**Hand-over after the visit: grooving of bushes**

The customer makes hydraulic fittings and grooves steel bushes on a worn hand lathe. He wants a pneumatic second-operation machining station with its control cabinet: it takes a blank, cuts one groove and drops the part out. I expect three orders a year.

**Work.** Bushes are 20 mm across and 80 mm long, with an 11 mm bore, and weigh up to 0.15 kg. The groove is 2 mm wide. Each batch needs one of five groove diameters (15.2 to 19.2 mm in 1 mm steps) and one of eight places (34 to 41 mm from the end in 1 mm steps). Nobody should need a spanner between batches. He allows ±0.05 mm on diameter and ±0.1 mm on place. His carbide tools have 12 mm square shanks and want 75 to 125 m/min. He needs a part every 15 s. An operator stands by and supplies blanks.

**Site.** 380 V three-phase, 850 W at most, and air at 6 bar. Cutting oil and chips get everywhere. The machine gets a space 1300 mm long, 750 mm deep and 1700 mm high; the cabinet has free floor behind it and to its left. Everything goes up in a small goods lift, 250 kg in all. The machine is not bolted down. It must not tip when pushed sideways with 200 N at its top, or when someone leans on its working edge with 500 N.

**Safety.** Losing air or power must never release a turning part. Hands must be kept off the drive.

**Price.** He stops at 20,000 dollars, so parts and labour must stay near 12,000.

**Our means.** We are a small machine builder with lathes, mills, grinder, saws, welding and a paint booth. Foundries, laser and punching shops, hardeners, gear cutters, moulders, forges, platers and the usual component dealers are within a day's drive.

---

**What one groove asks**

A 2 mm blade fed at 0.03 mm a turn meets about 2 × 0.03 mm² × 3700 N/mm² = 220 N. At 10 mm radius that is 2.2 N m. At 1750 rpm the blade cuts at 110 m/min on the 20 mm surface and 84 m/min at 15.2 mm. The feed is then 0.9 mm/s, so the last 3.5 mm take 4 s.

The harder demand is forty combinations of diameter and place without a spanner, at a price that rules out two servo axes.

**The loader comes to the spindle**

The spindle stays fixed and the tool comes in from the front. The loader has to clear the tool during the cut.

A fixed loader with one long pusher is simpler. But the nest then stands 92 mm from the collet's face, and an 80 mm blank would cross that gap with no support. So the whole loader rides on a long slide that moves in 70 to 77 mm and leaves 22 to 15 mm. A 50 mm pusher does the rest.

A cast base would be stiff, but three machines a year don't pay for its pattern. The stand is mostly 50 × 50 × 4 mm angle, sawn and welded. The motor bay is under the headstock, and two braces carry the overhang below the loader. A separate welded bed is stress-relieved, then faced where it must be true.

**Forty grooves from air and screws**

Three short cylinders of 1, 2 and 4 mm in series would also give eight depths. Their errors add up, though, and no depth could be set alone.

Instead, every position has its own adjustable screw, and a 16 mm air cylinder pushes a finger into that screw's path. Eight fingers in a ring set how far the long slide comes in, and so how deep the blank is seated. Four in an arc stop the cross slide; a fixed anvil gives the fifth diameter.

The fingers are hardened C45, 10 mm thick, in hardened bushes. The worst load is the cross cylinder's 754 N, 6 mm from the bush: 754 × 6 / 96 mm³ = 47 MPa. The cylinders sit on folded tabs, which are not accurate, so a floating joint links each rod to its finger.

The ring's eight screws sit in a sliding carrier. The table draws it along only at the end of the stroke, so the selector stays short.

**Springs hold, air releases**

A collet closed by air would open if the air failed. Here 36 disc springs pull a bought R8 collet shut with 870 N. I estimate a grip of 4.2 N m against the 2.2 N m needed.

A 60 mm piston opens it. At 5 bar it gives 1410 N against 1020 N from the disc springs and 135 N from its return spring. A standstill monitor keeps its valve shut until the spindle rests.

The opener stands behind the spindle's tail, so the drive comes from below by one A-section belt. The 0.55 kW motor gives 3.75 N m at 1400 rpm. Pulleys of 100 and 80 mm make that 3.0 N m, or about 2.8 N m after losses. The motor's spring brake stops the spindle.

The spindle is 42CrMo4, hardened and ground. Two 7206 bearings carry its nose; a 6205 floats at the rear.

**Two slides, two kinds of guide**

Rods and bushes are cheapest, but need about 0.04 mm of play. Over a 150 mm base, with the tool 122 mm higher, that is 0.03 mm at the tip and 0.065 mm on diameter: two thirds of the whole tolerance. The cross slide therefore gets an iron dovetail with a bronze gib. Its 40 mm cylinder pushes 754 N, and an oil check sets the feed.

The long slide only has to stop in the right place, so two 16 mm rods suffice. Its 32 mm cylinder gives 483 N; 18 kg on bronze needs about 28 N. The ring's axis lies 54 mm beside the cylinder's. The resulting 26 N m puts about 107 N across each pair of bushes, 245 mm apart.

**One blank at a time**

A blade with a nest carries one blank from under the stack to the spindle's axis; its solid back holds up the others. A 32 mm cylinder draws it to the axis with 415 N, far more than it needs. That can crush a finger at the stack, as can the table and the cross slide, so an interlocked hood over all three, with the stack filled from outside it, must be added before release. Still to be worked out are how blanks reach a stack that travels up to 77 mm with the table, where the hood opens for the tool and the stop screws, and how its switch cuts the air.

The pusher's 188 N beats the ejector spring's 20 N. That spring later throws the finished part onto a sloping post, from which it rolls down a chute and trough into a bin.

**Made three at a time**

No piece gets its own mould, die or pattern. Flat pieces are cut by laser; bars are sawn and drilled in jigs. The tray is 2 mm DC01, folded. The spindle supports and dovetail are milled from cast-iron bar, which damps well and bores cleanly. Blocks with bores in several directions are milled, most of them from S235. The long bed and table are ground on both faces, since everything on them is aligned from there.

Cylinders, valves, collet, bearings, motor, PLC and switchgear are bought.

**Air and cables**

Twenty-two tubes leave the valve box in one conduit of 29 mm bore and end at a block under the overhang. Mains, panel and sensor cables have separate conduits. Lines to the moving table loop down behind the tray. Two reed switches on each slide's cylinder report both ends of its stroke; a stop cylinder has one.

**Assembly and service**

The painted stand takes the bed, then the motor. The spindle is built into its front support, the belt is looped over, and the rear support and the belt guard follow. The cross slide comes next, then the long bed, levelled on peel-off shims. Loader, stop selectors, controls and cabinet finish the job.

The belt runs between two bearings, so changing it means taking off the guard and the rear support. Dowels bring it back into line.

**Check against the brief**

- Blank size and weight: met; the collet and nest suit 20 × 80 mm.
- Five diameters, eight places, no spanner: met by the mechanism, once the screws are set. But the model has no switch to pick a groove with; it needs one, unless the present buttons can take on the choice.
- ±0.05 and ±0.1 mm: to be tested. The pusher locates a blank's outer end, but the place counts from the inner one, so any error in length adds to it in full. The customer must first state his length tolerance; if it uses up the ±0.1 mm, blanks must be seated by the inner end instead.
- Tool shank: met, 12 mm seat.
- Cutting speed: met, 84 to 110 m/min.
- 15 s a part: to be tested; 4 s of cutting and about 6 s of movement suggest 10 s.
- 380 V, 6 bar: met. 850 W: to be tested; about 770 W for the motor at full load and 75 W for controls leave next to nothing for the brake's coil, though the cut needs only 2.2 N m × 183 rad/s = 400 W at the spindle. The coil's rating must be had from the motor's maker and added in.
- Oil and chips: to be tested; the tray catches them and a collar guards the belt's slot, but the bronze bushes have no wipers yet, and their blocks must get some.
- Space: met, about 1150 × 655 × 1512 mm over cylinders and feet, without the cabinet.
- 250 kg: met by estimate, 206 kg with the cabinet.
- 200 N at the top: met by the machine, by estimate: about 150 kg on its feet gives 1470 N × 0.27 m / 1.51 m = 260 N. Missed by the loose cabinet: 540 N × 0.35 m / 1.87 m = 100 N, so four M10 floor anchors go with it. At 200 N the two in one foot then hold (200 × 1.87 − 540 × 0.35) N m / 0.7 m = 260 N between them, which is little for concrete. The customer has yet to agree to the holes.
- 500 N on the edge: met. The right edge lies only some 75 mm outside the feet, which gives 38 N m; the weight resists with at least 1470 N × 0.27 m = 400 N m. The front edge lies inside the feet.
- No release without air or power: met by the springs.
- Hands off the drive: met. Panels close the motor bay. Between the supports, belt and pulley would run open over 84 mm, so a guard of 1.5 mm sheet is screwed over them. It leaves no more than 2 mm at either support.
- Hands off the loader and slides: missed. The model doesn't have the interlocked hood.
- Cost: not costed; parts and labour have to be priced against the 12,000 dollars before we make an offer. Air against screws, stock material and bought units serve it.

Other trade-offs remain. The magazine holds three blanks, so the operator cannot go far. No slide has a brake, and none reports its position between the ends. With its door shut, a forward pull of roughly 140 N at the lock tips the cabinet, so its feet have holes for floor anchors. This hazard stays open until the customer accepts the anchors and they are set.

design.py (build123d, millimetres) builds the pieces and their assembly, and ends with product, the parts list, where each made piece names the folder of its shop programs. Its other words: bodies: what moves as one, the first standing still; joins: how the copies of a body hold; joints: a tree, each at 0 in the pose drawn; stops: copies that meet at the end of a range; couples: gears, screws, belts and cables; followers: pushed along until they touch; springs: their two ends; cables: drawn only; order: each copy with the way it comes from, and how far; show: about six seconds of the product at work; yearly: how many are made in a year; spec: the ratings, loads, sizes and flows of such a product; drives: what moves each axis; tools: tool points with their payload. Part 1 of 6:

FILE: design.py
"""Pneumatic second-operation machining station with its control cabinet."""

import math
from functools import cache
from typing import NamedTuple

from build123d import *


RIGHT, LEFT, BACK, FRONT, UP, DOWN = (1, 0, 0), (-1, 0, 0), (0, 1, 0), (0, -1, 0), (0, 0, 1), (0, 0, -1)
RISING, SINKING = (Align.CENTER, Align.CENTER, Align.MIN), (Align.CENTER, Align.CENTER, Align.MAX)
G18, G14, G38 = 9.73, 13.16, 16.66  # pipe threads ISO 228, outside diameters
PITCH = {3: 0.5, 4: 0.7, 5: 0.8, 6: 1, 8: 1.25, 10: 1.5, 12: 1.75, G18: 0.907, G14: 1.337, G38: 1.337}
CLEARANCE = {3: 3.4, 4: 4.5, 5: 5.5, 6: 6.6, 8: 9, 10: 11}
COUNTERBORE = {4: 8, 5: 10, 6: 11, 8: 15}
LEAD_IN = 0.8  # chamfer at the mouth of a seat
BUSH_PRESS = 0.05  # by which a sintered bush exceeds its H7 seat
BUSH_PLAY = BUSH_PRESS + 0.04  # of a free bush on its rod: pressing closes the bore, and leaves 0.04
CLINCH = {3: (4.2, 6.3, 1.5), 4: (5.4, 7.9, 2)}  # self-clinching nuts: shank, body, height


def sin(angle):
    return math.sin(math.radians(angle))


def cos(angle):
    return math.cos(math.radians(angle))


def tan(angle):
    return math.tan(math.radians(angle))


def aim(point, way, side=None):
    """A place whose z axis points that way, and whose x axis points to that side."""
    side = side or (BACK if abs(Vector(way).X) > 0.9 else RIGHT)
    return Plane(origin=point, x_dir=side, z_dir=way).location


def spot(place, *point):
    """Where a point of a placed piece lies."""
    return tuple((place * Pos(*point)).position)


def heading(place, way):
    """Where a direction of a placed piece points."""
    return tuple(round(v, 6) for v in Vector(spot(place, *way)) - place.position)


class Room(NamedTuple):
    """The space that a prismatic piece fills. Its lower front left corner is the piece's origin."""
    x0: float
    x1: float
    y0: float
    y1: float
    z0: float
    z1: float

    at = property(lambda s: Pos(s.x0, s.y0, s.z0))
    size = property(lambda s: (s.x1 - s.x0, s.y1 - s.y0, s.z1 - s.z0))
    x = property(lambda s: (s.x0 + s.x1) / 2)
    y = property(lambda s: (s.y0 + s.y1) / 2)
    z = property(lambda s: (s.z0 + s.z1) / 2)

    def datum(self):
        """Lets features be placed by the machine's coordinates."""
        return Locations((-self.x0, -self.y0, -self.z0))

    def plan(self):
        """Sketch plane on the underside, in the machine's x and y; it extrudes upward."""
        return Plane(origin=(-self.x0, -self.y0, 0))

    def face(self):
        """Sketch plane on the back, in the machine's x and z; it extrudes to the front."""
        return Plane(origin=(-self.x0, self.y1 - self.y0, -self.z0), x_dir=RIGHT, z_dir=FRONT)

    def end(self):
        """Sketch plane on the left end, in the machine's y and z; it extrudes to the right."""
        return Plane(origin=(0, -self.y0, -self.z0), x_dir=BACK, z_dir=RIGHT)


class Fasteners:
    """A set of like screws or nuts. seats: where they bear; way: where their heads point; sunk: depth of the counterbore."""
    sets = []

    def __init__(self, kind, d, length, way, seats, sunk=0, frame=Location()):
        self.kind, self.d, self.length, self.way, self.seats, self.sunk, self.frame = kind, d, length, way, seats, sunk, frame
        self.name = f"{kind} M{d}" + (f"x{length}" if length else "")
        first = sum(len(s.seats) for s in self.sets if s.name == self.name) + 1
        self.copies = [f"{self.name}-{first + k}" for k in range(len(seats))]
        self.sets.append(self)


# ---------------------------------------------------------------- stand
BAY_L, STAND_L, STAND_D = 545, 990, 365  # motor bay, whole top, depth
BASE_L, BASE_Z, BASE_T = 900, 40, 3  # two rails under the legs reach out below the overhang
CROSS_FOOT_L = 615
ANGLE, ANGLE_T = 50, 4
STAND_Z, BAY_Z, LEG_Z = 850, 518, BASE_Z + ANGLE  # top, underside of the bay
BRACE_W, BRACE_T = 65, 5
BRACE_SLOPE = math.degrees(math.atan2(STAND_Z - BAY_Z, STAND_L - BAY_L))
BRACE_L = math.hypot(STAND_Z - BAY_Z, STAND_L - BAY_L)
BRACE_SIDE = (-sin(BRACE_SLOPE), 0, cos(BRACE_SLOPE))
LONG_RAIL_L, SIDE_RAIL_L = BAY_L - 2 * ANGLE, STAND_D - 2 * ANGLE
FOOT_PAD_T = 12
PANEL_T, PANEL_GAP = 1.5, 2
LEG_SCREW_Z, RAIL_SCREW_X, RAIL_SCREW_IN = (590, 684, 778), [BAY_L / 2 + 136 * (k - 1.5) for k in range(4)], 20
LOUVRES, LOUVRE_L, LOUVRE_W, LOUVRE_H, LOUVRE_PITCH = 8, 160, 18, 7, 34
LOUVRE_X, LOUVRE_Z = 246, 560  # middle of the lowest
TRAY_T, TRAY_H, TRAY_BEND = 2, 40, 76
TRAY_Z = STAND_Z + TRAY_T
DRAIN = Plane(origin=(510, -20 * cos(TRAY_BEND), STAND_Z + 20 * sin(TRAY_BEND)), x_dir=RIGHT, z_dir=(0, -sin(TRAY_BEND), -cos(TRAY_BEND))).location * Pos(0, 2, 0)
DRAIN_BOSS = (42, 34, 10)
APRON = Room(BAY_L, 760, 0, ANGLE_T, STAND_Z - ANGLE, STAND_Z)
BEARER = Room(930, 970, BRACE_T, STAND_D - BRACE_T, STAND_Z - 8, STAND_Z)
HANGER = Room(700, 760, ANGLE_T, STAND_D, STAND_Z - 6, STAND_Z)
LEG_PLACES = [Pos(x, y, LEG_Z) * Rot(0, 0, a) for x, y, a in ((0, 0, 0), (BAY_L, 0, 90), (BAY_L, STAND_D, 180), (0, STAND_D, 270))]
LONG_RAIL_PLACES = [aim((ANGLE, 0, STAND_Z), RIGHT, DOWN), aim((BAY_L - ANGLE, 0, BAY_Z), LEFT, UP), aim((BAY_L - ANGLE, STAND_D, STAND_Z), LEFT, DOWN), aim((ANGLE, STAND_D, BAY_Z), RIGHT, UP)]
SIDE_RAIL_PLACES = [aim((0, ANGLE, STAND_Z), BACK, RIGHT), aim((0, STAND_D - ANGLE, BAY_Z), FRONT, RIGHT), aim((BAY_L, ANGLE, BAY_Z), BACK, LEFT)]
BED_RAIL_X = 217
BED_RAIL_PLACES = [aim((BED_RAIL_X, ANGLE, STAND_Z), BACK, RIGHT), aim((BAY_L, STAND_D - ANGLE, STAND_Z), FRONT, LEFT)]
PANEL_PLACE, REAR_PANEL_PLACE = aim((0, 0, 0), FRONT, RIGHT), aim((BAY_L, STAND_D, 0), BACK, LEFT)
SIDE_PANEL_PLACES = [aim((0, STAND_D, 0), LEFT, FRONT), aim((BAY_L, 0, 0), RIGHT, BACK)]
LOUVRE_SCREWS = Fasteners("Button screw", 4, 6, UP, [(x, z, PANEL_T) for x in (ANGLE / 2, BAY_L - ANGLE / 2) for z in LEG_SCREW_Z]
                          + [(x, z, PANEL_T) for x in RAIL_SCREW_X for z in (BAY_Z + RAIL_SCREW_IN, STAND_Z - RAIL_SCREW_IN)], frame=PANEL_PLACE)
REAR_SCREWS, SIDE_SCREWS = (Fasteners("Button screw", 4, 6, UP, [(x, z, PANEL_T) for x in (ANGLE / 2, w - ANGLE / 2) for z in LEG_SCREW_Z], frame=f)
                            for w, f in ((BAY_L, REAR_PANEL_PLACE), (STAND_D, SIDE_PANEL_PLACES[0])))
CABLE_ENTRY = (BAY_L - 110, 700)  # in the rear panel
BAY_FLOOR = Room(6, BAY_L - 6, ANGLE + 2, STAND_D - ANGLE - 2, BAY_Z - PANEL_T, BAY_Z)  # keeps hands off the motor's pulley
FLOOR_SCREW_Y = (110, STAND_D - 110)
FLOOR_SCREWS = Fasteners("Button screw", 4, 6, DOWN, [(x, y, BAY_FLOOR.z0) for x in (ANGLE / 2, BAY_L - ANGLE / 2) for y in FLOOR_SCREW_Y])
BASE_Y, FOOT_X, FOOT_ALONG = (ANGLE / 2, STAND_D - ANGLE / 2), (-ANGLE / 2, BASE_L + ANGLE / 2), (ANGLE / 2, CROSS_FOOT_L - ANGLE / 2)
CROSS_FOOT_Y = (STAND_D - CROSS_FOOT_L) / 2
FOOT_PLACES = [Pos(x, CROSS_FOOT_Y + y, 0) for x in FOOT_X for y in FOOT_ALONG]
FOOT_NUTS = Fasteners("Thin nut", 12, 0, DOWN, [spot(f, 0, 0, BASE_Z - FOOT_PAD_T) for f in FOOT_PLACES])

# ---------------------------------------------------------------- spindle drive
SPINDLE_Y, SPINDLE_Z = 190, 1090
SPINDLE = aim((0, SPINDLE_Y, SPINDLE_Z), RIGHT, UP)  # turned pieces of the headstock: their z is the machine's x
# Between the supports a sheet guard covers the belt and the spindle's pulley.
BELT_X, BELT_W, BELT_H, BELT_TOP = 308, 13, 8, 3.3  # section A, 1120 inside, 1150 on the pitch line
BELT_FLANK, BELT_GROOVE_DEPTH = 17, 12  # groove A of ISO 4183 for pulleys up to 118
SPINDLE_PULLEY_D, MOTOR_PULLEY_D, BELT_CENTRES = 80, 100, 433.5
MOTOR_X, MOTOR_Z, MOTOR_H = 285, SPINDLE_Z - BELT_CENTRES, 80  # IEC frame 80 with a flat brake under the cowl
MOTOR_A, MOTOR_B, MOTOR_C, MOTOR_FOOT, MOTOR_SHAFT, MOTOR_SHAFT_L, MOTOR_D, MOTOR_L = 125, 100, 50, 10, 19, 40, 156, 262
MOTOR_BODY_L = 175
MOTOR = aim((MOTOR_X, SPINDLE_Y, MOTOR_Z), RIGHT, DOWN)  # its y points to the feet
MOTOR_PLATE = Room(ANGLE_T, 275, SPINDLE_Y + MOTOR_H, SPINDLE_Y + MOTOR_H + 6, BAY_Z + ANGLE_T, STAND_Z - ANGLE_T)
MOTOR_IN, MOTOR_OUT = 17, 35  # the motor rises to fit the belt, and sinks to take it up
MOTOR_HOLES = [(MOTOR_X - MOTOR_C - b, MOTOR_Z + a) for b in (0, MOTOR_B) for a in (-MOTOR_A / 2, MOTOR_A / 2)]
MOTOR_WASHER = (8.4, 16, 1.6)  # ISO 7089: they bridge the plate's slots and the wide holes of the feet
MOTOR_WASHER_PLACES = [aim((x, y, z), way) for y, way in ((MOTOR_PLATE.y0 - MOTOR_FOOT, FRONT), (MOTOR_PLATE.y1, BACK)) for x, z in MOTOR_HOLES]
MOTOR_BOLTS = Fasteners("Bolt", 8, 30, BACK, [(x, MOTOR_PLATE.y1 + MOTOR_WASHER[2], z) for x, z in MOTOR_HOLES])
MOTOR_NUTS = Fasteners("Lock nut", 8, 0, FRONT, [(x, MOTOR_PLATE.y0 - MOTOR_FOOT - MOTOR_WASHER[2], z) for x, z in MOTOR_HOLES])
MOTOR_END_SCREW = Fasteners("Cap screw", 6, 16, RIGHT, [(MOTOR_X + MOTOR_SHAFT_L + 4, SPINDLE_Y, MOTOR_Z)])
BELT_WAY = Room(BELT_X - 12, BELT_X + 12, SPINDLE_Y - 58, SPINDLE_Y + 58, STAND_Z - 1, 1001)
BELT_COLLAR, BELT_COLLAR_T = Room(BELT_X - 15, BELT_X + 15, SPINDLE_Y - 60, SPINDLE_Y + 60, TRAY_Z, TRAY_Z + 30), 2  # keeps oil and chips out of the motor bay

# ---------------------------------------------------------------- bed
# The welded bed is stress-relieved; then head plate, way pad and packer are faced on the mill. The hardened anvil is welded on last.
BED = Room(227, 535, 45, 328, 888, 900)
BED_END = Room(BED.x0, BED.x0 + 30, BED.y0, BED.y1, TRAY_Z, BED.z0)
BED_BAR = Room(BED_END.x1, BED.x1 - 30, BED.y0, BED.y0 + 10, TRAY_Z, BED.z0)
BED_BOLT_Y = (120, STAND_D - 120)
BED_BOLTS = Fasteners("Bolt", 10, 25, DOWN, [(x, y, STAND_Z - ANGLE_T) for x in (BED_END.x, BED.x1 - 15) for y in BED_BOLT_Y])
RISER, RISER_T, RISER_R = Room(267, 347, 110, 270, BED.z1, 988), 5, 8
HEAD_PLATE = Room(230, 390, 102, 278, RISER.z1, 1000)
WAY_PAD = Room(398, 478, 92, 314, BED.z1, BED.z1 + 5)
SLIDE_PAD = Room(491, BED.x1, BED.y0, 300, BED.z1, 916)
PACKER = Room(SLIDE_PAD.x0, BED.x1, 75, 290, SLIDE_PAD.z1, 935)

# ---------------------------------------------------------------- headstock
SUPPORT_R, SUPPORT_FOOT, SUPPORT_FOOT_H, SUPPORT_SCREW = 42, 65, 18, 54
REAR_SUPPORT = Room(232, 268, SPINDLE_Y - SUPPORT_FOOT, SPINDLE_Y + SUPPORT_FOOT, HEAD_PLATE.z1, SPINDLE_Z + SUPPORT_R)
FRONT_SUPPORT = REAR_SUPPORT._replace(x0=340, x1=388)
FRONT_UPRIGHT_X = 352
BELT_GUARD_T = 1.5
BELT_GUARD = Room(REAR_SUPPORT.x1 + 1, FRONT_UPRIGHT_X - 2, HEAD_PLATE.y0 - BELT_GUARD_T, HEAD_PLATE.y1 + BELT_GUARD_T + 0.4, HEAD_PLATE.z0, SPINDLE_Z + 54)  # hooks over the head plate's rear edge
BELT_GUARD_SCREWS = Fasteners("Button screw", 4, 8, FRONT, [(x, BELT_GUARD.y0, HEAD_PLATE.z) for x in (285, 335)])
FRONT_BEARING, REAR_BEARING = (30, 62, 16), (25, 52, 15)  # 7206 and 6205-2RS
PAIR_GAP, GREASE_SLOT = 1, 8  # two rings, ground together, part the front bearings; the outer one is open under the grease nipple
INNER_SPACER, OUTER_SPACER = (FRONT_BEARING[0] + 0.3, 37), (53, FRONT_BEARING[1] - 0.3)  # bore and outside
FRONT_BEARING_X, REAR_BEARING_X = FRONT_SUPPORT.x1 - 2 * FRONT_BEARING[2] - PAIR_GAP, REAR_SUPPORT.x1 - REAR_BEARING[2]
PAIR_GAP_X = FRONT_BEARING_X + FRONT_BEARING[2]
FRONT_BEARING_PLACES = [SPINDLE * Pos(0, 0, x) for x in (FRONT_BEARING_X, PAIR_GAP_X + PAIR_GAP)]
FRONT_FOOT_SCREWS, REAR_FOOT_SCREWS = (Fasteners("Cap screw", 8, 30, UP, [(x, SPINDLE_Y + s * SUPPORT_SCREW, HEAD_PLATE.z1 + SUPPORT_FOOT_H) for x in xs for s in (-1, 1)])
                                       for xs in ((358, 378), (REAR_SUPPORT.x,)))
DOWEL_D, DOWEL_L = 5, 24  # ISO 2338 m6; the supports are lined up on a mandrel, then reamed together with the head plate
FRONT_DOWELS, REAR_DOWELS = ([(x, SPINDLE_Y + s * (SUPPORT_SCREW + 2), HEAD_PLATE.z1 + SUPPORT_FOOT_H) for x, s in zip(xs, (-1, 1))] for xs in ((346, 346), (238, 262)))
CAP_D, CAP_T, CAP_CIRCLE = 82, 5, 36
CAP_HOLES = [(CAP_CIRCLE * cos(a), CAP_CIRCLE * sin(a)) for a in (45, 135, 225, 315)]
FRONT_CAP_SCREWS = Fasteners("Button screw", 4, 12, RIGHT, [spot(SPINDLE, a, b, FRONT_SUPPORT.x1 + CAP_T) for a, b in CAP_HOLES])
REAR_CAP_SCREWS = Fasteners("Button screw", 4, 12, LEFT, [spot(SPINDLE, a, b, REAR_SUPPORT.x0 - CAP_T) for a, b in CAP_HOLES])
AIR_PORT_X, AIR_PORT_Z, AIR_WAY_X = 241, REAR_SUPPORT.z1 - 1, 238
SUPPORT_RECESS, SUPPORT_RECESS_Z, GREASE_X = (32, 4), 1042, PAIR_GAP_X + PAIR_GAP / 2
GREASE_AT = aim((GREASE_X, SPINDLE_Y, AIR_PORT_Z), UP)
NOSE_D, NOSE_X, TAIL_X, SHOULDER_X = 40, 455, 243, 348
# The disc springs pull with 870 N, so the jaws hold 4.2 N m. The oil check is set to 0.03 mm a turn, at which the cut asks 2.2 N m.
COLLET_D, COLLET_HEAD, COLLET_L, COLLET_CONE, COLLET_THREAD = 24.1, 31.75, 101.6, 16.85, 12  # R8 collet, sold sprung open
COLLET_FACE, COLLET_STROKE = NOSE_X + 3, 1.5
COLLET_X, CONE_X = COLLET_FACE - COLLET_L, round(COLLET_FACE - 1 - (COLLET_HEAD - COLLET_D) / 2 / tan(COLLET_CONE / 2), 1)
MOUTH_D = round(COLLET_D + 2 * (NOSE_X - CONE_X) * tan(COLLET_CONE / 2), 2)
# Air at 5 bar gives 1410 N against 1020 N of the disc springs and 135 N of the return spring, which holds the vented piston home with 85 N.
OPENER_D, OPENER_GAP, OPENER_NOSE = 60, 1, 38  # at rest the release bearing stands clear of the draw nut
OPENER_STROKE = OPENER_GAP + COLLET_STROKE
DRAW_NUT_X, RELEASE_BEARING = TAIL_X - OPENER_STROKE, (10, 30, 9)  # 7200
RELEASE_X = DRAW_NUT_X - OPENER_GAP - RELEASE_BEARING[2]
PISTON_X, LAND_X, O_RING_X, O_RING_GROOVE = RELEASE_X - 4, (238, 243), (234.1, 240.8), 2.6
OPENER_WALL_X, OPENER_WALL_D = (250, 252), 42  # seat of the return spring and stop of the piston
BLANK_D, BLANK_L, BLANK_X, BLANK_DEEPER = 20, 80, 436, 10  # the ring's first stop seats the blank here; the table's full stroke would seat it so much deeper
EJECT = COLLET_FACE + 2 - BLANK_X
THROWN = EJECT + 5  # the part flies on a little
EJECTOR_L, EJECTOR_POCKET = 12, 4
SPRING_X, EJECTOR_X = 386, BLANK_X - EJECTOR_L
EJECTOR_SPRING = (16, 1.1, 14, 92)  # outside, wire, active coils, free length: 20 N falling to 9 N
STACK_X, DISCS = (273, 310), 36  # disc springs in the spindle's tail
KEY, KEY_X, KEY_SEAT = (8, 7, 25), 327, 8.5  # DIN 6885 A
SPINDLE_KEYWAY, MOTOR_KEYWAY = (8.02, 15.8), (6.02, 12.3)  # width, and depth from the axis
COLLET_KEY = Fasteners("Set screw", 4, 8, BACK, [(398, SPINDLE_Y + 18.8, SPINDLE_Z)])


def belt_groove(pitch_d, z):
    """The corners of a pulley's groove about z, as (diameter, z)."""
    top, depth = pitch_d + 2 * BELT_TOP, BELT_GROOVE_DEPTH
    foot = BELT_W / 2 - depth * tan(BELT_FLANK)
    return [(top, z - BELT_W / 2), (top - 2 * depth, z - foot), (top - 2 * depth, z + foot), (top, z + BELT_W / 2)]


class Turned(NamedTuple):
    """A turned piece: its outside and its bore as (diameter, z), with z rising."""
    outside: list
    bore: list = []

    def moved(self, z):
        return Turned([(d, v + z) for d, v in self.outside], [(d, v + z) for d, v in self.bore])


def barrel(d, z0, z1, edge=0.5):
    """One diameter with both edges chamfered."""
    return [(d - 2 * edge, z0), (d, z0 + edge), (d, z1 - edge), (d - 2 * edge, z1)]


def bored(d, z0, z1, edge=0.5):
    return [(d, z0), (d, z1)] if not edge else [(d + 2 * edge, z0), (d, z0 + edge), (d, z1 - edge), (d + 2 * edge, z1)]


RIM_D, MOTOR_RIM_D = SPINDLE_PULLEY_D + 2 * BELT_TOP, MOTOR_PULLEY_D + 2 * BELT_TOP
PULLEY_X = BELT_X - 10
SPINDLE_SHAPE = Turned(
    [(22, TAIL_X), (24, TAIL_X + 1), (24, REAR_BEARING_X - 3), (21.6, REAR_BEARING_X - 3), (21.6, REAR_BEARING_X + 0.5), (24, REAR_BEARING_X + 0.5), (25, REAR_BEARING_X + 1),
     (25, SHOULDER_X), (29, SHOULDER_X), (30, SHOULDER_X + 0.5), (30, FRONT_SUPPORT.x1), (NOSE_D - 1, FRONT_SUPPORT.x1), (NOSE_D, FRONT_SUPPORT.x1 + 0.5),
     (NOSE_D, NOSE_X - 1), (NOSE_D - 2, NOSE_X)],
    [(17.3, TAIL_X), (16.3, TAIL_X + 0.5), (16.3, STACK_X[1]), (9, STACK_X[1]), (9, COLLET_X - 1), (COLLET_D, COLLET_X - 1), (COLLET_D, CONE_X), (MOUTH_D, NOSE_X)]).moved(-TAIL_X)
SPINDLE_PULLEY_SHAPE = Turned(
    [(RIM_D - 1, PULLEY_X), (RIM_D, PULLEY_X + 0.5), *belt_groove(SPINDLE_PULLEY_D, BELT_X), (RIM_D, 319.5), (RIM_D - 1, 320), (70, 320), (70, 329), (66, 331), (39, 331),
     (39, FRONT_BEARING_X - 0.5), (38, FRONT_BEARING_X)],
    [(26, PULLEY_X), (25.02, PULLEY_X + 0.5), (25.02, SHOULDER_X - 1.5), (26, SHOULDER_X - 1), (32.5, SHOULDER_X - 1), (32.5, FRONT_BEARING_X)]).moved(-PULLEY_X)
MOTOR_PULLEY_SHAPE = Turned(
    [(39, 0), (40, 0.5), (40, PULLEY_X - MOTOR_X), (MOTOR_RIM_D - 1, PULLEY_X - MOTOR_X), (MOTOR_RIM_D, PULLEY_X - MOTOR_X + 0.5), *belt_groove(MOTOR_PULLEY_D, BELT_X - MOTOR_X),
     (MOTOR_RIM_D, 32.5), (MOTOR_RIM_D - 1, 33), (40, 33), (40, MOTOR_SHAFT_L - 0.5), (39, MOTOR_SHAFT_L)], bored(MOTOR_SHAFT + 0.02, 0, MOTOR_SHAFT_L))
END_WASHER_SHAPE = Turned(barrel(28, 0, 4), bored(6.6, 0, 4, 0))
SPACER_SHAPE = Turned(barrel(32, 0, PULLEY_X - REAR_SUPPORT.x1), bored(25.1, 0, PULLEY_X - REAR_SUPPORT.x1))
CAP_GAP = 0.5  # the front cap bears on the outer rings alone
FRONT_CAP_SHAPE = Turned([(FRONT_BEARING[1] - 0.5, 0), (FRONT_BEARING[1] - 0.5, CAP_GAP), *barrel(CAP_D, CAP_GAP, CAP_T)], [(52, 0), (52, 1), (NOSE_D + 1, 1), (NOSE_D + 1, CAP_T)])
LAND_D, CAP_GROOVE_D, PISTON_GROOVE_D = OPENER_D - 0.1, OPENER_D - 3.2, OPENER_D - 3.5  # the 2 mm cords are squeezed 20% and 12%
CAP_X, CAP_BOSS_X, CAP_END_X = REAR_SUPPORT.x0 - CAP_T, PISTON_X - 4, AIR_WAY_X - 1.5


def cord_groove(x, d):
    """The corners of an O-ring's groove about x."""
    return [(LAND_D, x - O_RING_GROOVE / 2), (d, x - O_RING_GROOVE / 2), (d, x + O_RING_GROOVE / 2), (LAND_D, x + O_RING_GROOVE / 2)]


REAR_CAP_SHAPE = Turned([(48, CAP_BOSS_X), (50, CAP_BOSS_X + 1), (50, CAP_X), (CAP_D - 2, CAP_X), (CAP_D, CAP_X + 1), (CAP_D, REAR_SUPPORT.x0), (LAND_D, REAR_SUPPORT.x0),
                         *cord_groove(O_RING_X[0], CAP_GROOVE_D), (LAND_D, CAP_END_X - 0.3), (LAND_D - 0.6, CAP_END_X)],
                        [(0, PISTON_X), (OPENER_NOSE + 2, PISTON_X), (OPENER_NOSE + 2, CAP_END_X)]).moved(-CAP_BOSS_X)
SKIRT_D, SKIRT_X = 49.5, OPENER_WALL_X[0] - OPENER_STROKE
PISTON_SHAPE = Turned([(OPENER_NOSE - 1, PISTON_X), (OPENER_NOSE, PISTON_X + 0.5), (OPENER_NOSE, LAND_X[0]), (LAND_D - 0.8, LAND_X[0]), (LAND_D, LAND_X[0] + 0.4),
                       *cord_groove(O_RING_X[1], PISTON_GROOVE_D), (LAND_D, LAND_X[1] - 0.3), (LAND_D - 0.6, LAND_X[1]), (SKIRT_D, LAND_X[1]), (SKIRT_D, SKIRT_X - 0.5), (SKIRT_D - 1, SKIRT_X)],
                      [(0, RELEASE_X - 1), (24, RELEASE_X - 1), (24, RELEASE_X), (RELEASE_BEARING[1], RELEASE_X), (RELEASE_BEARING[1], TAIL_X - 1), (RELEASE_BEARING[1] + 1, TAIL_X - 0.5),
                       (38, TAIL_X - 0.5), (38, SKIRT_X)]).moved(-PISTON_X)
DRAW_NUT_SHAPE = Turned(barrel(16.2, 0, STACK_X[0] - DRAW_NUT_X))
DRAW_BAR_X = STACK_X[0] - 12
DRAW_BAR_SHAPE = Turned([(6.4, DRAW_BAR_X), (8, DRAW_BAR_X + 0.8), (8, COLLET_X + 5), *barrel(COLLET_THREAD, COLLET_X + 5, SPRING_X, 1)]).moved(-DRAW_BAR_X)
COLLET_BORE_X = EJECTOR_X - BLANK_DEEPER - 2
COLLET_SHAPE = Turned([(COLLET_D - 1, COLLET_X), (COLLET_D - 0.04, COLLET_X + 0.5), (COLLET_D - 0.04, CONE_X), (COLLET_HEAD - 0.04, COLLET_FACE - 1), (COLLET_HEAD - 2, COLLET_FACE)],
                      [(COLLET_THREAD, COLLET_X), (COLLET_THREAD, SPRING_X), (17, SPRING_X), (17, COLLET_BORE_X - 2), (BLANK_D, COLLET_BORE_X), (BLANK_D, COLLET_FACE - 0.5),
                       (BLANK_D + 1, COLLET_FACE)]).moved(-COLLET_X)  # as it is when shut on the blank
COLLET_SLIT, COLLET_SLIT_L, COLLET_KEYWAY = 1, 50, (4.2, 1.6, 46)
EJECTOR_SHAPE = Turned(barrel(BLANK_D - 0.4, 0, EJECTOR_L), [(5.2, 0), (5.2, EJECTOR_L - EJECTOR_POCKET), (9.5, EJECTOR_L - EJECTOR_POCKET), (9.5, EJECTOR_L)])

# ---------------------------------------------------------------- cross slide
CROSS_STROKE = 30
CROSS_SLIDE = Room(398, 478, 61, 281, 968, 1008)
CROSS_WAY = Room(403, 473, 95, 310, WAY_PAD.z1, CROSS_SLIDE.z0 + 12)
DOVE_W, DOVE_ANGLE, GIB_T = 52, 60, 4.6  # across the dovetail's top; the gib measured level
DOVE_H = CROSS_WAY.z1 - CROSS_SLIDE.z0
DOVE_DEPTH = DOVE_H + 0.5
DOVE_CORNERS = (CROSS_SLIDE.x - DOVE_W / 2 - GIB_T - 0.6, CROSS_SLIDE.x + DOVE_W / 2 + 0.04 + 0.5 / tan(DOVE_ANGLE))  # in the slide
WAY_FOOT, WAY_ARCH = 30, 40
WAY_SCREWS = Fasteners("Cap screw", 8, 60, UP, [(CROSS_WAY.x, y, BED.z1 + 48) for y in (CROSS_WAY.y0 + WAY_FOOT / 2, CROSS_WAY.y, CROSS_WAY.y1 - WAY_FOOT / 2)], sunk=40)
GIB = Room(CROSS_SLIDE.x - DOVE_W / 2 - GIB_T, CROSS_SLIDE.x, CROSS_SLIDE.y0 + 1, CROSS_SLIDE.y1 - 1, CROSS_SLIDE.z0 + 0.4, CROSS_WAY.z1)
GIB_SCREW_Y, GIB_SCREW_Z, GIB_DIMPLE_X = (100, 150, 200, 250), CROSS_SLIDE.z0 + 6.2, GIB.x0 + 5
GIB_SCREWS = Fasteners("Set screw", 4, 20, LEFT, [(GIB_DIMPLE_X - 20, y, GIB_SCREW_Z) for y in GIB_SCREW_Y])
GIB_NUTS = Fasteners("Nut", 4, 0, LEFT, [(CROSS_SLIDE.x0, y, GIB_SCREW_Z) for y in GIB_SCREW_Y])
FRONT_BAR = Room(397, 517, 45, CROSS_SLIDE.y0, 962, 1011)
BAR_STEP_X, BAR_STEP_Z = 481, 991
BAR_SCREWS = Fasteners("Bolt", 6, 30, FRONT, [(CROSS_SLIDE.x + x, FRONT_BAR.y0, 998) for x in (-28, 0, 28)])
CROSS_X, CROSS_Z = 455, 925  # axis of the cylinder
CYLINDER_PLATE = Room(CROSS_X - 36, CROSS_X + 36, -20, -8, CROSS_Z - 32, CROSS_Z + 32)
CYLINDER_ARM = Room(CYLINDER_PLATE.x0, CYLINDER_PLATE.x0 + 8, CYLINDER_PLATE.y1, 90, BED.z1, BED.z1 + 40)
DRIVE_LUG = Room(CROSS_X - 20, CROSS_X + 20, FRONT_BAR.y0, FRONT_BAR.y1, 910, FRONT_BAR.z0)
LUG_SCREWS = Fasteners("Cap screw", 6, 55, DOWN, [(CROSS_X + x, DRIVE_LUG.y, DRIVE_LUG.z0 + 8) for x in (-12.5, 12.5)], sunk=8)
COUPLING_Y = CYLINDER_PLATE.y0 + 30
COUPLING_L = DRIVE_LUG.y0 - COUPLING_Y
COUPLING_SHAPE = Turned([(21, 0), (22, 0.5), (22, COUPLING_L - 0.5), (21, COUPLING_L), (8, COUPLING_L), (8, COUPLING_L + 3), (10, COUPLING_L + 3), (10, COUPLING_L + 14), (8, COUPLING_L + 15)])
TOOL_BLOCK = Room(416, 478, 75, 130, CROSS_SLIDE.z1, 1062)
TOOL_HOLDER = Room(422, 478, 84, 132, TOOL_BLOCK.z1, 1102)
TOOL = Room(464, 476, 88, SPINDLE_Y - 7.6 - CROSS_STROKE, SPINDLE_Z - 12, SPINDLE_Z)  # 12 mm square shank
TOOL_BLADE, HOLDER_STEP_Y, HOLDER_STEP_Z = 2, 104, 1068
TOOL_BLOCK_SCREWS = Fasteners("Cap screw", 8, 40, UP, [(x, 90, TOOL_BLOCK.z0 + 28) for x in (430, 464)], sunk=30)
TOOL_BLOCK_PLUGS = Fasteners("Button screw", 4, 6, FRONT, [(TOOL_BLOCK.x + x, TOOL_BLOCK.y0, 1049) for x in (-12, 12)])
HOLDER_SCREWS = Fasteners("Cap screw", 8, 55, UP, [(x, 118, TOOL_HOLDER.z1) for x in (432, 452)])
TOOL_SCREWS = Fasteners("Cap screw", 6, 16, UP, [(TOOL.x, y, TOOL.z1 + 16) for y in (111, 125)])
STOP_DOG = Room(499, FRONT_BAR.x1, FRONT_BAR.y1, FRONT_BAR.y1 + 12, FRONT_BAR.z0, 1026)
ANVIL = Room(498, 518, 107, 119, PACKER.z1, 1022)
ANVIL_FOOT, ANVIL_TOE, ANVIL_R = 18, 6, 10  # its foot reaches forward under the stop dog, and takes a 4 mm fillet weld at the front and both sides
DOG_SCREWS = Fasteners("Cap screw", 5, 16, BACK, [(STOP_DOG.x, STOP_DOG.y1 - 5.5, z) for z in (970, 983)], sunk=6)
STOP_SCREW = Fasteners("Set screw", 6, 25, FRONT, [(STOP_DOG.x, ANVIL.y0 - CROSS_STROKE - 25, 1014)])
STOP_NUT = Fasteners("Thin nut", 6, 0, FRONT, [(STOP_DOG.x, STOP_DOG.y0, 1014)])
REACH_BAR = Room(FRONT_BAR.x1, 642, FRONT_BAR.y0, FRONT_BAR.y1 - 1, FRONT_BAR.z0, FRONT_BAR.z0 + 13)
CHECK_X, CHECK_Z, CHECK_NOSE = 378, 962, 18
CHECK_LUG = Room(CHECK_X - 14, FRONT_BAR.x0, FRONT_BAR.y0, FRONT_BAR.y1, CHECK_Z - 16, 1008)
CHECK_LUG_SCREWS = Fasteners("Cap screw", 5, 30, LEFT, [(FRONT_BAR.x0 - 22, CHECK_LUG.y, z) for z in (977, 989)], sunk=12)
CHECK_POST = Room(CHECK_X - 10, CHECK_X + 10, 110, 125, BED.z1, CHECK_Z + 10)
RAPID, CHECK_REACH = 26.5, 35  # the slide runs free this far; then the check's plunger meets its screw, 1 mm before the tool meets the work
CHECK_SCREW = Fasteners("Set screw", 6, 25, BACK, [(CHECK_X, CHECK_LUG.y0 + CHECK_REACH + RAPID + 25, CHECK_Z)])
CHECK_NUT = Fasteners("Thin nut", 6, 0, BACK, [(CHECK_X, CHECK_POST.y1, CHECK_Z)])

# ---------------------------------------------------------------- long slide
LONG_IN, LONG_OUT = 65, 15  # travel toward and away from the spindle
LONG_Y, ROD_SPAN, ROD_D, ROD_Z = 204, 116, 16, 968
ROD_Y = (LONG_Y - ROD_SPAN / 2, LONG_Y + ROD_SPAN / 2)
LONG_BED = Room(PACKER.x0, 1022, 82, 286, PACKER.z1, 950)
TABLE = Room(545, 989, 10, LONG_BED.y1, 985, 997)
TABLE_Y, TABLE_WING_X = 122, 921  # front edge, and where the table widens
SPARE_HOLES = [(950 + x, 211 + y, TABLE.z1) for x, y in ((-14, -10), (0, 22), (14, 10), (0, -22))]
WING_HOLES = [(x, y, TABLE.z1) for x in (945, 980) for y in (20, 128, 266)] + [(945, 36, TABLE.z1), (980, 246, TABLE.z1)]
LEFT_BLOCK = Room(516, 531, TABLE_Y, LONG_BED.y1, LONG_BED.z1, TABLE.z0 - 2)
RIGHT_BLOCK = LEFT_BLOCK._replace(x0=900, x1=915, z0=932)
BED_WINDOW = Room(590, RIGHT_BLOCK.x1 + 4, LONG_Y - 28, LONG_Y + 28, 0, 0)
LONG_BED_SCREWS = Fasteners("Cap screw", 8, 20, UP, [(503, y, LONG_BED.z1 - 8.5) for y in (140, 182, 226, 268)], sunk=9)
BLOCK_SCREWS = [Fasteners("Cap screw", 6, 20, DOWN, [(b.x, LONG_Y + y, LONG_BED.z0 + 7) for y in (-38, 38)], sunk=7) for b in (LEFT_BLOCK, RIGHT_BLOCK)]
ROD_SCREWS = Fasteners("Set screw", 5, 6, UP, [(b.x, y, ROD_Z + ROD_D / 2 + 6) for b in (LEFT_BLOCK, RIGHT_BLOCK) for y in ROD_Y])
BUSH = (ROD_D, 22, 25)
BUSH_BLOCK = Room(598, 638, ROD_Y[0] - 24, ROD_Y[0] + 24, LONG_BED.z1 + 2, TABLE.z0)
BUSH_STEPS = [(x, y) for x in (0, 245) for y in (0, ROD_SPAN)]
TABLE_SCREWS = Fasteners("Cap screw", 6, 16, UP, [(BUSH_BLOCK.x + x + a, BUSH_BLOCK.y + y + b, TABLE.z1 - 6.5) for x, y in BUSH_STEPS for a in (-9, 9) for b in (-17, 17)], sunk=7)
LONG_Z = 958  # axis of the cylinder
TABLE_LUG = Room(666, 680, LONG_Y - 18, LONG_Y + 18, 944, TABLE.z0)
TABLE_LUG_SCREWS = Fasteners("Cap screw", 6, 16, UP, [(TABLE_LUG.x, LONG_Y + y, TABLE.z1 - 6.5) for y in (-10, 10)], sunk=7)
LONG_CHECK_Y, LONG_CHECK_Z = 108, 968
CHECK_BLOCK = Room(584, 614, 94, TABLE_Y, 956, TABLE.z1)
CHECK_BLOCK_SCREWS = Fasteners("Cap screw", 5, 35, FRONT, [(x, CHECK_BLOCK.y0, TABLE.z) for x in (589, 599)])
LONG_CHECK_NUT = Fasteners("Thin nut", 6, 0, RIGHT, [(CHECK_BLOCK.x1, LONG_CHECK_Y, LONG_CHECK_Z)])
PORT_BLOCK = Room(626, 752, 94, TABLE_Y, 926, 954)
CHECK_FOOT = PORT_BLOCK._replace(x0=654, x1=668, z1=982)  # the lug on it that takes the oil check
PORT_X, PORT_Y, PORT_Z = (639, 738), 110, 942
PORT_BLOCK_SCREWS = Fasteners("Cap screw", 5, 30, FRONT, [(x, TABLE_Y - 22, LONG_BED.z) for x in (661, 715)], sunk=6)
PROP_X, PROP_Y, PROP_FOOT, PROP_SHIM, PROP_THREAD = BEARER.x + 5, (100, 262), 14, 2, 19  # the shims are peeled until the long bed lies true
PROP_FOOT_SHAPE = Turned(barrel(40, 0, PROP_FOOT, 1), bored(9, 0, PROP_FOOT, 0))
PROP_SHAPE = Turned(barrel(26, 0, LONG_BED.z0 - TRAY_Z - PROP_FOOT - PROP_SHIM, 1))
PROP_BOLTS = Fasteners("Cap screw", 8, 40, DOWN, [(PROP_X, y, BEARER.z0) for y in PROP_Y])
PROP_SCREWS = Fasteners("Cap screw", 8, 20, UP, [(PROP_X, y, LONG_BED.z1 - 8.5) for y in PROP_Y], sunk=9)

# ---------------------------------------------------------------- stop selectors
STAR_T, STAR_BEND_R, TAB_W, TAB_H, FINGER_PLANE = 5, 5, 40, 48, 34  # finger plane: from the plate's near face
FINGER_D, FINGER_TIP, FINGER_STROKE, STOP_CIRCLE = 10, 29, 15, 20
FINGER_BUSH, JOINT_D, JOINT_L, JOINT_STUD = (FINGER_D, 15, 20), 14, 26, 10  # guide bush DIN 179, and the floating joint that takes up the error of a bent tab
HUB_SHAPE, HUB_CIRCLE = Turned(barrel(78, 0, 42, 1), bored(52, 0, 42)), 32.5
HUB_HOLES = [(HUB_CIRCLE * cos(a), HUB_CIRCLE * sin(a)) for a in (22.5, 112.5, 202.5, 292.5)]
RING_X, RING_Y, RING_Z, RING_R = LONG_BED.x1, 150, 955, 170  # R: to the outside of the tabs
ARC_X, ARC_Z, ARC_R = 409, 1004, 128
RING = aim((RING_X, RING_Y, RING_Z), RIGHT, UP)
ARC = aim((ARC_X, BED.y1, ARC_Z), BACK, UP)
RING_ANGLES, ARC_ANGLES = [45 * k for k in range(8)], [-67.5, -22.5, 22.5, 67.5]
RING_HUB, ARC_HUB = RING * Pos(0, 0, STAR_T), ARC * Rot(0, 0, 22.5) * Pos(0, 0, STAR_T)
RING_HUB_SCREWS, ARC_HUB_SCREWS = (Fasteners("Button screw", 5, 16, DOWN, [(a, b, -STAR_T) for a, b in HUB_HOLES], frame=hub) for hub in (RING_HUB, ARC_HUB))
RING_CHEEK = Room(935, RING_X, LONG_BED.y0 - 12, LONG_BED.y0, 912, 962)
CHEEK_SHIFT = LONG_BED.y1 - RING_CHEEK.y0
CHEEK_SCREWS = [Fasteners("Cap screw", 6, 25, way, [(x, y, LONG_BED.z) for x in (944, 982)]) for way, y in ((FRONT, RING_CHEEK.y0), (BACK, RING_CHEEK.y1 + CHEEK_SHIFT))]
RING_SCREWS = Fasteners("Cap screw", 6, 16, RIGHT, [(RING_X + STAR_T, RING_CHEEK.y + y, z) for y in (0, CHEEK_SHIFT) for z in (921, 933)])
RING_BED_SCREWS = Fasteners("Cap screw", 6, 16, RIGHT, [(RING_X + STAR_T, RING_Y + y, LONG_BED.z) for y in (-50, 50)])
ARC_SCREWS = Fasteners("Cap screw", 6, 16, BACK, [(ARC_X + x, BED.y1 + STAR_T, BED.z) for x in (-80, 80)])
STAY_SHAPE = Turned(barrel(16, 0, BED.y1 - CROSS_WAY.y1), bored(CLEARANCE[6], 0, BED.y1 - CROSS_WAY.y1, 0))  # ties the arc plate to the cross way
DOUBLER = Room(ARC_X - 55, ARC_X + 65, BED.y1 + STAR_T, BED.y1 + STAR_T + 15, 880, ARC_Z + 56)  # round the hub: it yields 0.01 under the cross cylinder
STAY_SCREWS = Fasteners("Cap screw", 6, 50, BACK, [(CROSS_WAY.x + x, DOUBLER.y1, 950) for x in (-20, 20)])
NOSE_PLAY = 1  # lets a round cylinder be lined up before its nut is tightened
ARC_FOOT_Z = 868
# The long carrier slides in the ring's hub. Near the end of the working stroke the table's draw screws pull it along, until the head of a stop screw lands behind the finger that is in.
# That sets how deep the pusher seats the blank, and so where the groove lies: 34 to 41 mm from its end. At home the draw lug pushes the carrier back.
FIRST_STOP, STOP_STEP, RING_STOP_CIRCLE = LONG_IN - BLANK_DEEPER, 1, 19
PICK_UP = FIRST_STOP - STOP_STEP
DRAW_LUG = Room(TABLE.x1, TABLE.x1 + 8, RING_Y - 24, RING_Y + 24, RING_Z - 12, TABLE.z1)
DRAW_LUG_SCREWS = Fasteners("Cap screw", 5, 16, RIGHT, [(DRAW_LUG.x1, RING_Y + y, TABLE.z) for y in (-18, 18)])
DRAW_SCREW_L, DRAW_SCREW_Y = 80, (-6, 6)
DRAW_SCREW_PLACES = [aim((DRAW_LUG.x1, RING_Y + y, RING_Z), RIGHT) for y in DRAW_SCREW_Y]
LONG_CARRIER_AT, CARRIER_L, CARRIER_WEB = RING * Pos(0, 0, DRAW_LUG.x1 + LONG_OUT - RING_X), 38, DRAW_SCREW_L - PICK_UP - LONG_OUT
CARRIER_D, CARRIER_COLLAR_D, CARRIER_OVERRUN = HUB_SHAPE.bore[1][0] - 0.06, 54.5, 0.5  # so far past home the collar meets the ring plate, before the carrier covers the fingers' way
CARRIER_COLLAR_L = RING_X - DRAW_LUG.x1 - LONG_OUT - CARRIER_OVERRUN
LONG_CARRIER_SHAPE = Turned([(CARRIER_COLLAR_D - 1, 0), (CARRIER_COLLAR_D, 0.5), (CARRIER_COLLAR_D, CARRIER_COLLAR_L), (CARRIER_D, CARRIER_COLLAR_L), (CARRIER_D, CARRIER_L - 0.5), (CARRIER_D - 1, CARRIER_L)],
                            [(0, CARRIER_WEB), (24, CARRIER_WEB), (24, CARRIER_L)])
RING_STOP_SEATS = [(RING_STOP_CIRCLE * cos(a), RING_STOP_CIRCLE * sin(a), FINGER_PLANE + FINGER_D / 2 + STOP_STEP * k) for k, a in enumerate(RING_ANGLES, 1)]
LONG_STOPS = Fasteners("Cap screw", 8, 30, UP, RING_STOP_SEATS, frame=RING)
LONG_STOP_LOCKS = Fasteners("Set screw", 8, 8, DOWN, [(a, b, z - LONG_STOPS.length - 8) for a, b, z in RING_STOP_SEATS], frame=RING)  # each jams its stop screw, tip to tip
RING_FINGER_TIP = RING_STOP_CIRCLE + LONG_STOPS.d / 2 + 0.2 + FINGER_STROKE
CROSS_CARRIER = Room(380, 474, CROSS_SLIDE.y1, CROSS_SLIDE.y1 + 12, CROSS_WAY.z1 + 3, 1030)
CARRIER_STEP_X = 436  # right of this it lies low, under the path of the chute
CROSS_CARRIER_SCREWS = Fasteners("Cap screw", 6, 16, BACK, [(x, CROSS_CARRIER.y1 - 6.5, 995) for x in (446, 465)], sunk=7)
CROSS_FEEDS = (28, 28.5, 29.5, 29)  # grooves of 19.2, 18.2, 16.2 and 17.2; the anvil gives 15.2
CROSS_STOPS = Fasteners("Stop screw", 6, 45, DOWN, [(STOP_CIRCLE * cos(a), STOP_CIRCLE * sin(a), FINGER_PLANE - FINGER_D / 2 - 45 - feed) for a, feed in zip(ARC_ANGLES, CROSS_FEEDS)], frame=ARC)
CROSS_STOP_NUTS = Fasteners("Thin nut", 6, 0, UP, [(a, b, CROSS_CARRIER.y1 - BED.y1) for a, b, _ in CROSS_STOPS.seats], frame=ARC)
HOOD_W, HOOD_L, HOOD_SLOPE, HOOD_T = 112, 124, 78, 1.5
HOOD = Plane(origin=(412, 292, 1040), x_dir=RIGHT, z_dir=(0, -sin(HOOD_SLOPE), cos(HOOD_SLOPE))).location  # its z looks at the spindle
SHIELD_W, SHIELD_L, SHIELD_BEND, SHIELD_X, SHIELD_Y, SHIELD_TAB = 116, 62, 56, 34, 94, (44, 24, 40)  # on the hood's face; the bracket's width and its two legs
SHIELD = HOOD * Pos(SHIELD_X, SHIELD_Y, 2 * HOOD_T) * Rot(0, 0, 180) * Rot(SHIELD_BEND, 0, 0) * Pos(0, 0, -HOOD_T)
SHIELD_SCREW = Fasteners("Button screw", 5, 10, UP, [(0, SHIELD_L / 2, HOOD_T)], frame=SHIELD)
SHIELD_NUT = Fasteners("Nut", 5, 0, DOWN, [(0, SHIELD_L / 2, -HOOD_T)], frame=SHIELD)

# ---------------------------------------------------------------- loader
# The shuttle's blade is an escapement: its nest takes one blank from under the stack to the spindle's axis, while its back carries the rest.
# With the blade back, the finished part drops on the post's ramp and rolls under the deck, down the chute and the trough, into the bin.
POST_X, POST_D, DECK_Z = 566, 44, SPINDLE_Z - 14
POST_PAD = Room(TABLE.x0, 590, 135, 214, TABLE.z1, 1012)
POST_SHAPE = Turned(barrel(POST_D, 0, DECK_Z - POST_PAD.z1))
RAMP_Y = SPINDLE_Y - 9  # from here the post's top falls to the rear at 45 degrees
NEST_DROP, NEST_D = 0.3, BLANK_D + 1  # the blank lies this far under the spindle's axis; the deck's pillar is ground to suit
POST_SCREWS = Fasteners("Cap screw", 6, 20, DOWN, [(POST_X, SPINDLE_Y + y, POST_PAD.z0 + 7) for y in (-12, 12)], sunk=7)
POST_PAD_SCREWS = Fasteners("Cap screw", 6, 20, UP, [(x, 150, POST_PAD.z1 - 6.5) for x in (555, 579)], sunk=7)
SHUTTLE_STROKE = 40
MAGAZINE_X, MAGAZINE_Y, MAGAZINE_L = 574, SPINDLE_Y + SHUTTLE_STROKE, 102  # middle of the stack
DECK = Room(MAGAZINE_X - MAGAZINE_L / 2, 646, MAGAZINE_Y - 9, 262, DECK_Z - 8, DECK_Z)
MAGAZINE_CHEEK = Room(DECK.x0, DECK.x0 + 18, MAGAZINE_Y - 14, MAGAZINE_Y + 14, DECK_Z, 1146)
MAGAZINE_WEB, MAGAZINE_GATE = 10, 25
MAGAZINE_SCREWS = Fasteners("Button screw", 4, 16, DOWN, [(MAGAZINE_X + s * (MAGAZINE_L - MAGAZINE_WEB) / 2, MAGAZINE_Y + y, DECK.z0) for s in (-1, 1) for y in (-5, 5)])

PILLAR = Room(DECK.x1 - 20, DECK.x1, DECK.y0, DECK.y0 + 25, TABLE.z1, DECK.z0)
PILLAR_SCREWS = Fasteners("Cap screw", 5, 90, UP, [(PILLAR.x, PILLAR.y + y, DECK.z1) for y in (-6, 6)])
CHUTE_X, CHUTE_W, CHUTE_L, CHUTE_SIDE, CHUTE_SLOPE, CHUTE_T, CHUTE_Z = 512, 101, 86, 12, 22, 1.5, 1039  # rides on the table
CHUTE = Pos(CHUTE_X, POST_PAD.y1 + 2 * CHUTE_T, CHUTE_Z) * Rot(-CHUTE_SLOPE, 0, 0) * Pos(0, 0, CHUTE_T)
CHUTE_SCREWS = Fasteners("Button screw", 4, 8, BACK, [(POST_PAD.x + x, POST_PAD.y1 + CHUTE_T, POST_PAD.z) for x in (-14, 14)])
TROUGH_L, TROUGH_W, TROUGH_SIDE, TROUGH_SLOPE = 165, 28, 25, 28  # on the arc plate
TROUGH = Pos(480, BED.y1 - TROUGH_W, 986) * Rot(0, TROUGH_SLOPE, 0)
BIN = Room(612, 762, 288, 358, TRAY_Z, TRAY_Z + 46)  # stands loose in the tray
SENSOR_D, SENSOR_L = 12, 35  # one sees the second blank of the stack, one the part in the trough
SENSOR_RISE = 8  # above the second blank's axis: the switch faces the wall of the bush, clear of its bore
SENSOR_ALONG, SENSOR_SUNK, SENSOR_BOSS = 120, 0.5, (30, 20, 4)  # in the trough's floor, where the part has settled and its weight sets the gap
SENSOR_BOSS_AT = TROUGH * aim((SENSOR_ALONG, TROUGH_W / 2, 0), DOWN)
SENSOR_PLACES = [aim((MAGAZINE_X + MAGAZINE_L / 2 - MAGAZINE_WEB, MAGAZINE_Y, SPINDLE_Z + BLANK_D + SENSOR_RISE), RIGHT), SENSOR_BOSS_AT * Pos(0, 0, SENSOR_SUNK - CHUTE_T)]
SENSOR_NUTS = [SENSOR_PLACES[0] * Pos(0, 0, MAGAZINE_WEB), SENSOR_BOSS_AT * Pos(0, 0, SENSOR_BOSS[2])]
UPPER_X, UPPER_Z, GUIDE_X, GUIDE_Z, GUIDE_D = 669, 1135, 632, 1140, 10
UPPER_BAR = Room(635, 663, 138, 150, TABLE.z1, 1106)
UPPER_FOOT = Room(UPPER_BAR.x0, 675, UPPER_BAR.y1, 175, TABLE.z1, 1025)
UPPER_PLATE = Room(618, 696, UPPER_BAR.y1, 162, UPPER_FOOT.z1, 1162)
UPPER_FOOT_SCREWS = Fasteners("Cap screw", 6, 30, UP, [(x, 167, UPPER_FOOT.z1 - 8) for x in (648, 666)], sunk=8)
UPPER_BAR_SCREWS = Fasteners("Cap screw", 6, 20, FRONT, [(x, UPPER_BAR.y0, 1011) for x in (642, 656)])
UPPER_PLATE_SCREWS = Fasteners("Cap screw", 6, 16, FRONT, [(UPPER_BAR.x, UPPER_BAR.y0 + 6.5, z) for z in (1040, 1083)], sunk=6.5)
YOKE = Room(591, 696, 285, 299, 1060, 1158)
BLADE = Room(MAGAZINE_X - 39, MAGAZINE_X + 39, MAGAZINE_Y - NEST_D / 2 - 3, YOKE.y0, DECK_Z, DECK_Z + 22.5)  # slides on the deck
NEST_Z = SPINDLE_Z - NEST_DROP + (NEST_D - BLANK_D) / 2
NEXT_BLANK_X = MAGAZINE_X - BLANK_L / 2  # it waits in the nest
FALL_AT, FALL = (NOSE_X, 275, 1130), 35
BLADE_SCREWS = Fasteners("Cap screw", 5, 25, BACK, [(x, YOKE.y1, BLADE.z) for x in (597, 607)])
YOKE_SCREWS = Fasteners("Cap screw", 6, 25, BACK, [(UPPER_X, YOKE.y1, UPPER_Z), (GUIDE_X, YOKE.y1, GUIDE_Z)])
DRAW_LINK_Y, GUIDE_Y = UPPER_PLATE.y1 + 10 + SHUTTLE_STROKE, UPPER_PLATE.y0 - 4
DRAW_LINK_SHAPE = Turned(barrel(16, 0, YOKE.y0 - DRAW_LINK_Y))
GUIDE_SHAPE = Turned(barrel(GUIDE_D - 0.04, 0, YOKE.y0 - GUIDE_Y))
PUSH_STROKE, PUSH_Z, PUSH_ROD_D, PUSH_ROD_X = 50, 1052, 12, 562
BRACKET_BASE = Room(706, 775, 160, 222, TABLE.z1, 1005)
TALL_UPRIGHT = BRACKET_BASE._replace(x1=714, z0=BRACKET_BASE.z1, z1=1175)
SHORT_UPRIGHT = BRACKET_BASE._replace(x0=765, z0=BRACKET_BASE.z1, z1=1074)
GUSSET = Room(TALL_UPRIGHT.x1, SHORT_UPRIGHT.x0, BRACKET_BASE.y0, BRACKET_BASE.y0 + 5, BRACKET_BASE.z1, 1104)
GUSSET_HOLES = [(742, GUSSET.y0, 1066), (754, GUSSET.y0, 1054)]
BRACKET_SCREWS = Fasteners("Cap screw", 6, 20, UP, [(731, y, BRACKET_BASE.z1) for y in (175, 209)])
PUSH_ROD_SHAPE = Turned(barrel(PUSH_ROD_D - 0.04, 0, SHORT_UPRIGHT.x1 - 24 - PUSH_ROD_X))
PUSH_BLOCK = Room(678, 698, SPINDLE_Y - 12, SPINDLE_Y + 12, TABLE.z1 + 0.2, SPINDLE_Z + 11)
PUSH_BLOCK_SCREW = Fasteners("Set screw", 6, 6, FRONT, [(PUSH_BLOCK.x, SPINDLE_Y - PUSH_ROD_D / 2 + 0.02 - 6, PUSH_Z)])
NOSE_TIP_X = BLANK_X + BLANK_L + FIRST_STOP + PUSH_STROKE  # both strokes together seat the blank
PUSH_GAP = NOSE_TIP_X - NEXT_BLANK_X - BLANK_L
SEATING, RETREAT = PUSH_STROKE - PUSH_GAP, FIRST_STOP + LONG_OUT  # the blank leaves the nest by the pusher's stroke, then by the table's
PUSH_NOSE_SHAPE = Turned(barrel(15, 0, PUSH_BLOCK.x0 - NOSE_TIP_X, 1))
PUSH_NOSE_SCREW = Fasteners("Cap screw", 6, 25, RIGHT, [(PUSH_BLOCK.x1 - 6.5, SPINDLE_Y, SPINDLE_Z)], sunk=7)
MANIFOLD = Room(682, 724, 168, 214, TALL_UPRIGHT.z1, 1216)
MANIFOLD_SCREWS = Fasteners("Cap screw", 4, 25, UP, [(TALL_UPRIGHT.x, y, MANIFOLD.z0 + 17) for y in (174, 208)], sunk=25)
MANIFOLD_TOP, MANIFOLD_FRONT_Z, MANIFOLD_SIDE_Z, MANIFOLD_SIDE_Y = (696, 180), 1192, 1204, 192
REGULATOR = Room(TALL_UPRIGHT.x1, 746, 172, 210, 1096, 1126)
REGULATOR_PORT_Y = (182, 200)
REGULATOR_SCREWS = Fasteners("Cap screw", 4, 40, RIGHT, [(REGULATOR.x1, y, 1102) for y in (178, 204)])

# ---------------------------------------------------------------- controls on the stand
SWITCH_BOX = Room(44, 122, -56, -PANEL_T, 716, 814)
SWITCH_SCREWS = Fasteners("Button screw", 4, 8, BACK, [(x, 0, z) for x, z in ((62, 730), (104, 786))])
SWITCH_ENTRY, GROMMET_D = (88, 745), 25
BRACKET_T, BRACKET_R = 3, 3
STATION_SIZE, STATION_TILT, STATION_PITCH = (86, 120, 46), 25, 50
STATION = Plane(origin=(733, -48, 815), x_dir=RIGHT, z_dir=(0, -cos(STATION_TILT), sin(STATION_TILT))).location  # middle of its back
STATION_BUTTONS = [STATION * Pos(0, s * STATION_PITCH / 2, STATION_SIZE[2] + 3) for s in (1, -1)]
STATION_ENTRY = aim((0, -30, 0), DOWN)
STATION_SCREWS = Fasteners("Button screw", 4, 8, DOWN, [(x, y, -BRACKET_T) for x, y in ((-28, -40), (28, -10))], frame=STATION)
SELECTOR = Pos(612, -42, 838)  # top of its shelf
SELECTOR_PORTS = [SELECTOR * aim((17 * way[0], 0, z), way) for way, z in ((LEFT, -54), (RIGHT, -44), (RIGHT, -64))]
SELECTOR_SHELF = (52, 68, 34)  # width, depth, leg
POST_AT, COLUMN, COLUMN_T = (837, 397.5), 35, 2
COUNTER_W, COUNTER_H, COUNTER_D, COUNTER_T, COUNTER_LIP, FACE_T = 108, 264, 128, 2, 17, 3
COUNTER_Z = 1248
COUNTER = Pos(*POST_AT, COUNTER_Z) * Rot(0, 0, -32)
COUNTER_FACE = COUNTER * aim((0, -COUNTER_D / 2 - FACE_T, 0), FRONT, RIGHT)  # on its front; y is up
COLUMN_PAD = Room(POST_AT[0] - 15, POST_AT[0] + 15, STAND_D, POST_AT[1] - COLUMN / 2, 752, 802)
PAD_DROPS = (0, COLUMN_PAD.z0 - BASE_Z)  # one pad on the rear brace, one on the base rail
COLUMN_BOLTS = Fasteners("Cap screw", 8, 16, BACK, [(POST_AT[0], COLUMN_PAD.y1 + COLUMN_T, COLUMN_PAD.z - drop + z) for drop in PAD_DROPS for z in (-14, 14)], sunk=COLUMN)  # their heads pass through the far wall
COLUMN_BOSS = Room(POST_AT[0] - COLUMN / 2 - 10, POST_AT[0] - COLUMN / 2, POST_AT[1] - 15, POST_AT[1] + 15, 700, 736)  # takes the gland of the conduit
COLUMN_ENTRY = aim((COLUMN_BOSS.x0, COLUMN_BOSS.y, COLUMN_BOSS.z), LEFT)
FACE_SCREWS = Fasteners("Pan screw", 4, 8, UP, [(x, y, 0) for x in (-45, 45) for y in (10, COUNTER_H - 10)], frame=COUNTER_FACE)
DISPLAY_Y, DISPLAY, DISPLAY_CUT, START_Y, MUSHROOM_Y, BUTTON_HOLE = (228, 172), (92, 38, 4), (72, 32), 110, 56, 22.4
DISPLAY_PLACES, (START_AT, MUSHROOM_AT) = ([COUNTER_FACE * Pos(0, y, 0) for y in ys] for ys in (DISPLAY_Y, (START_Y, MUSHROOM_Y)))
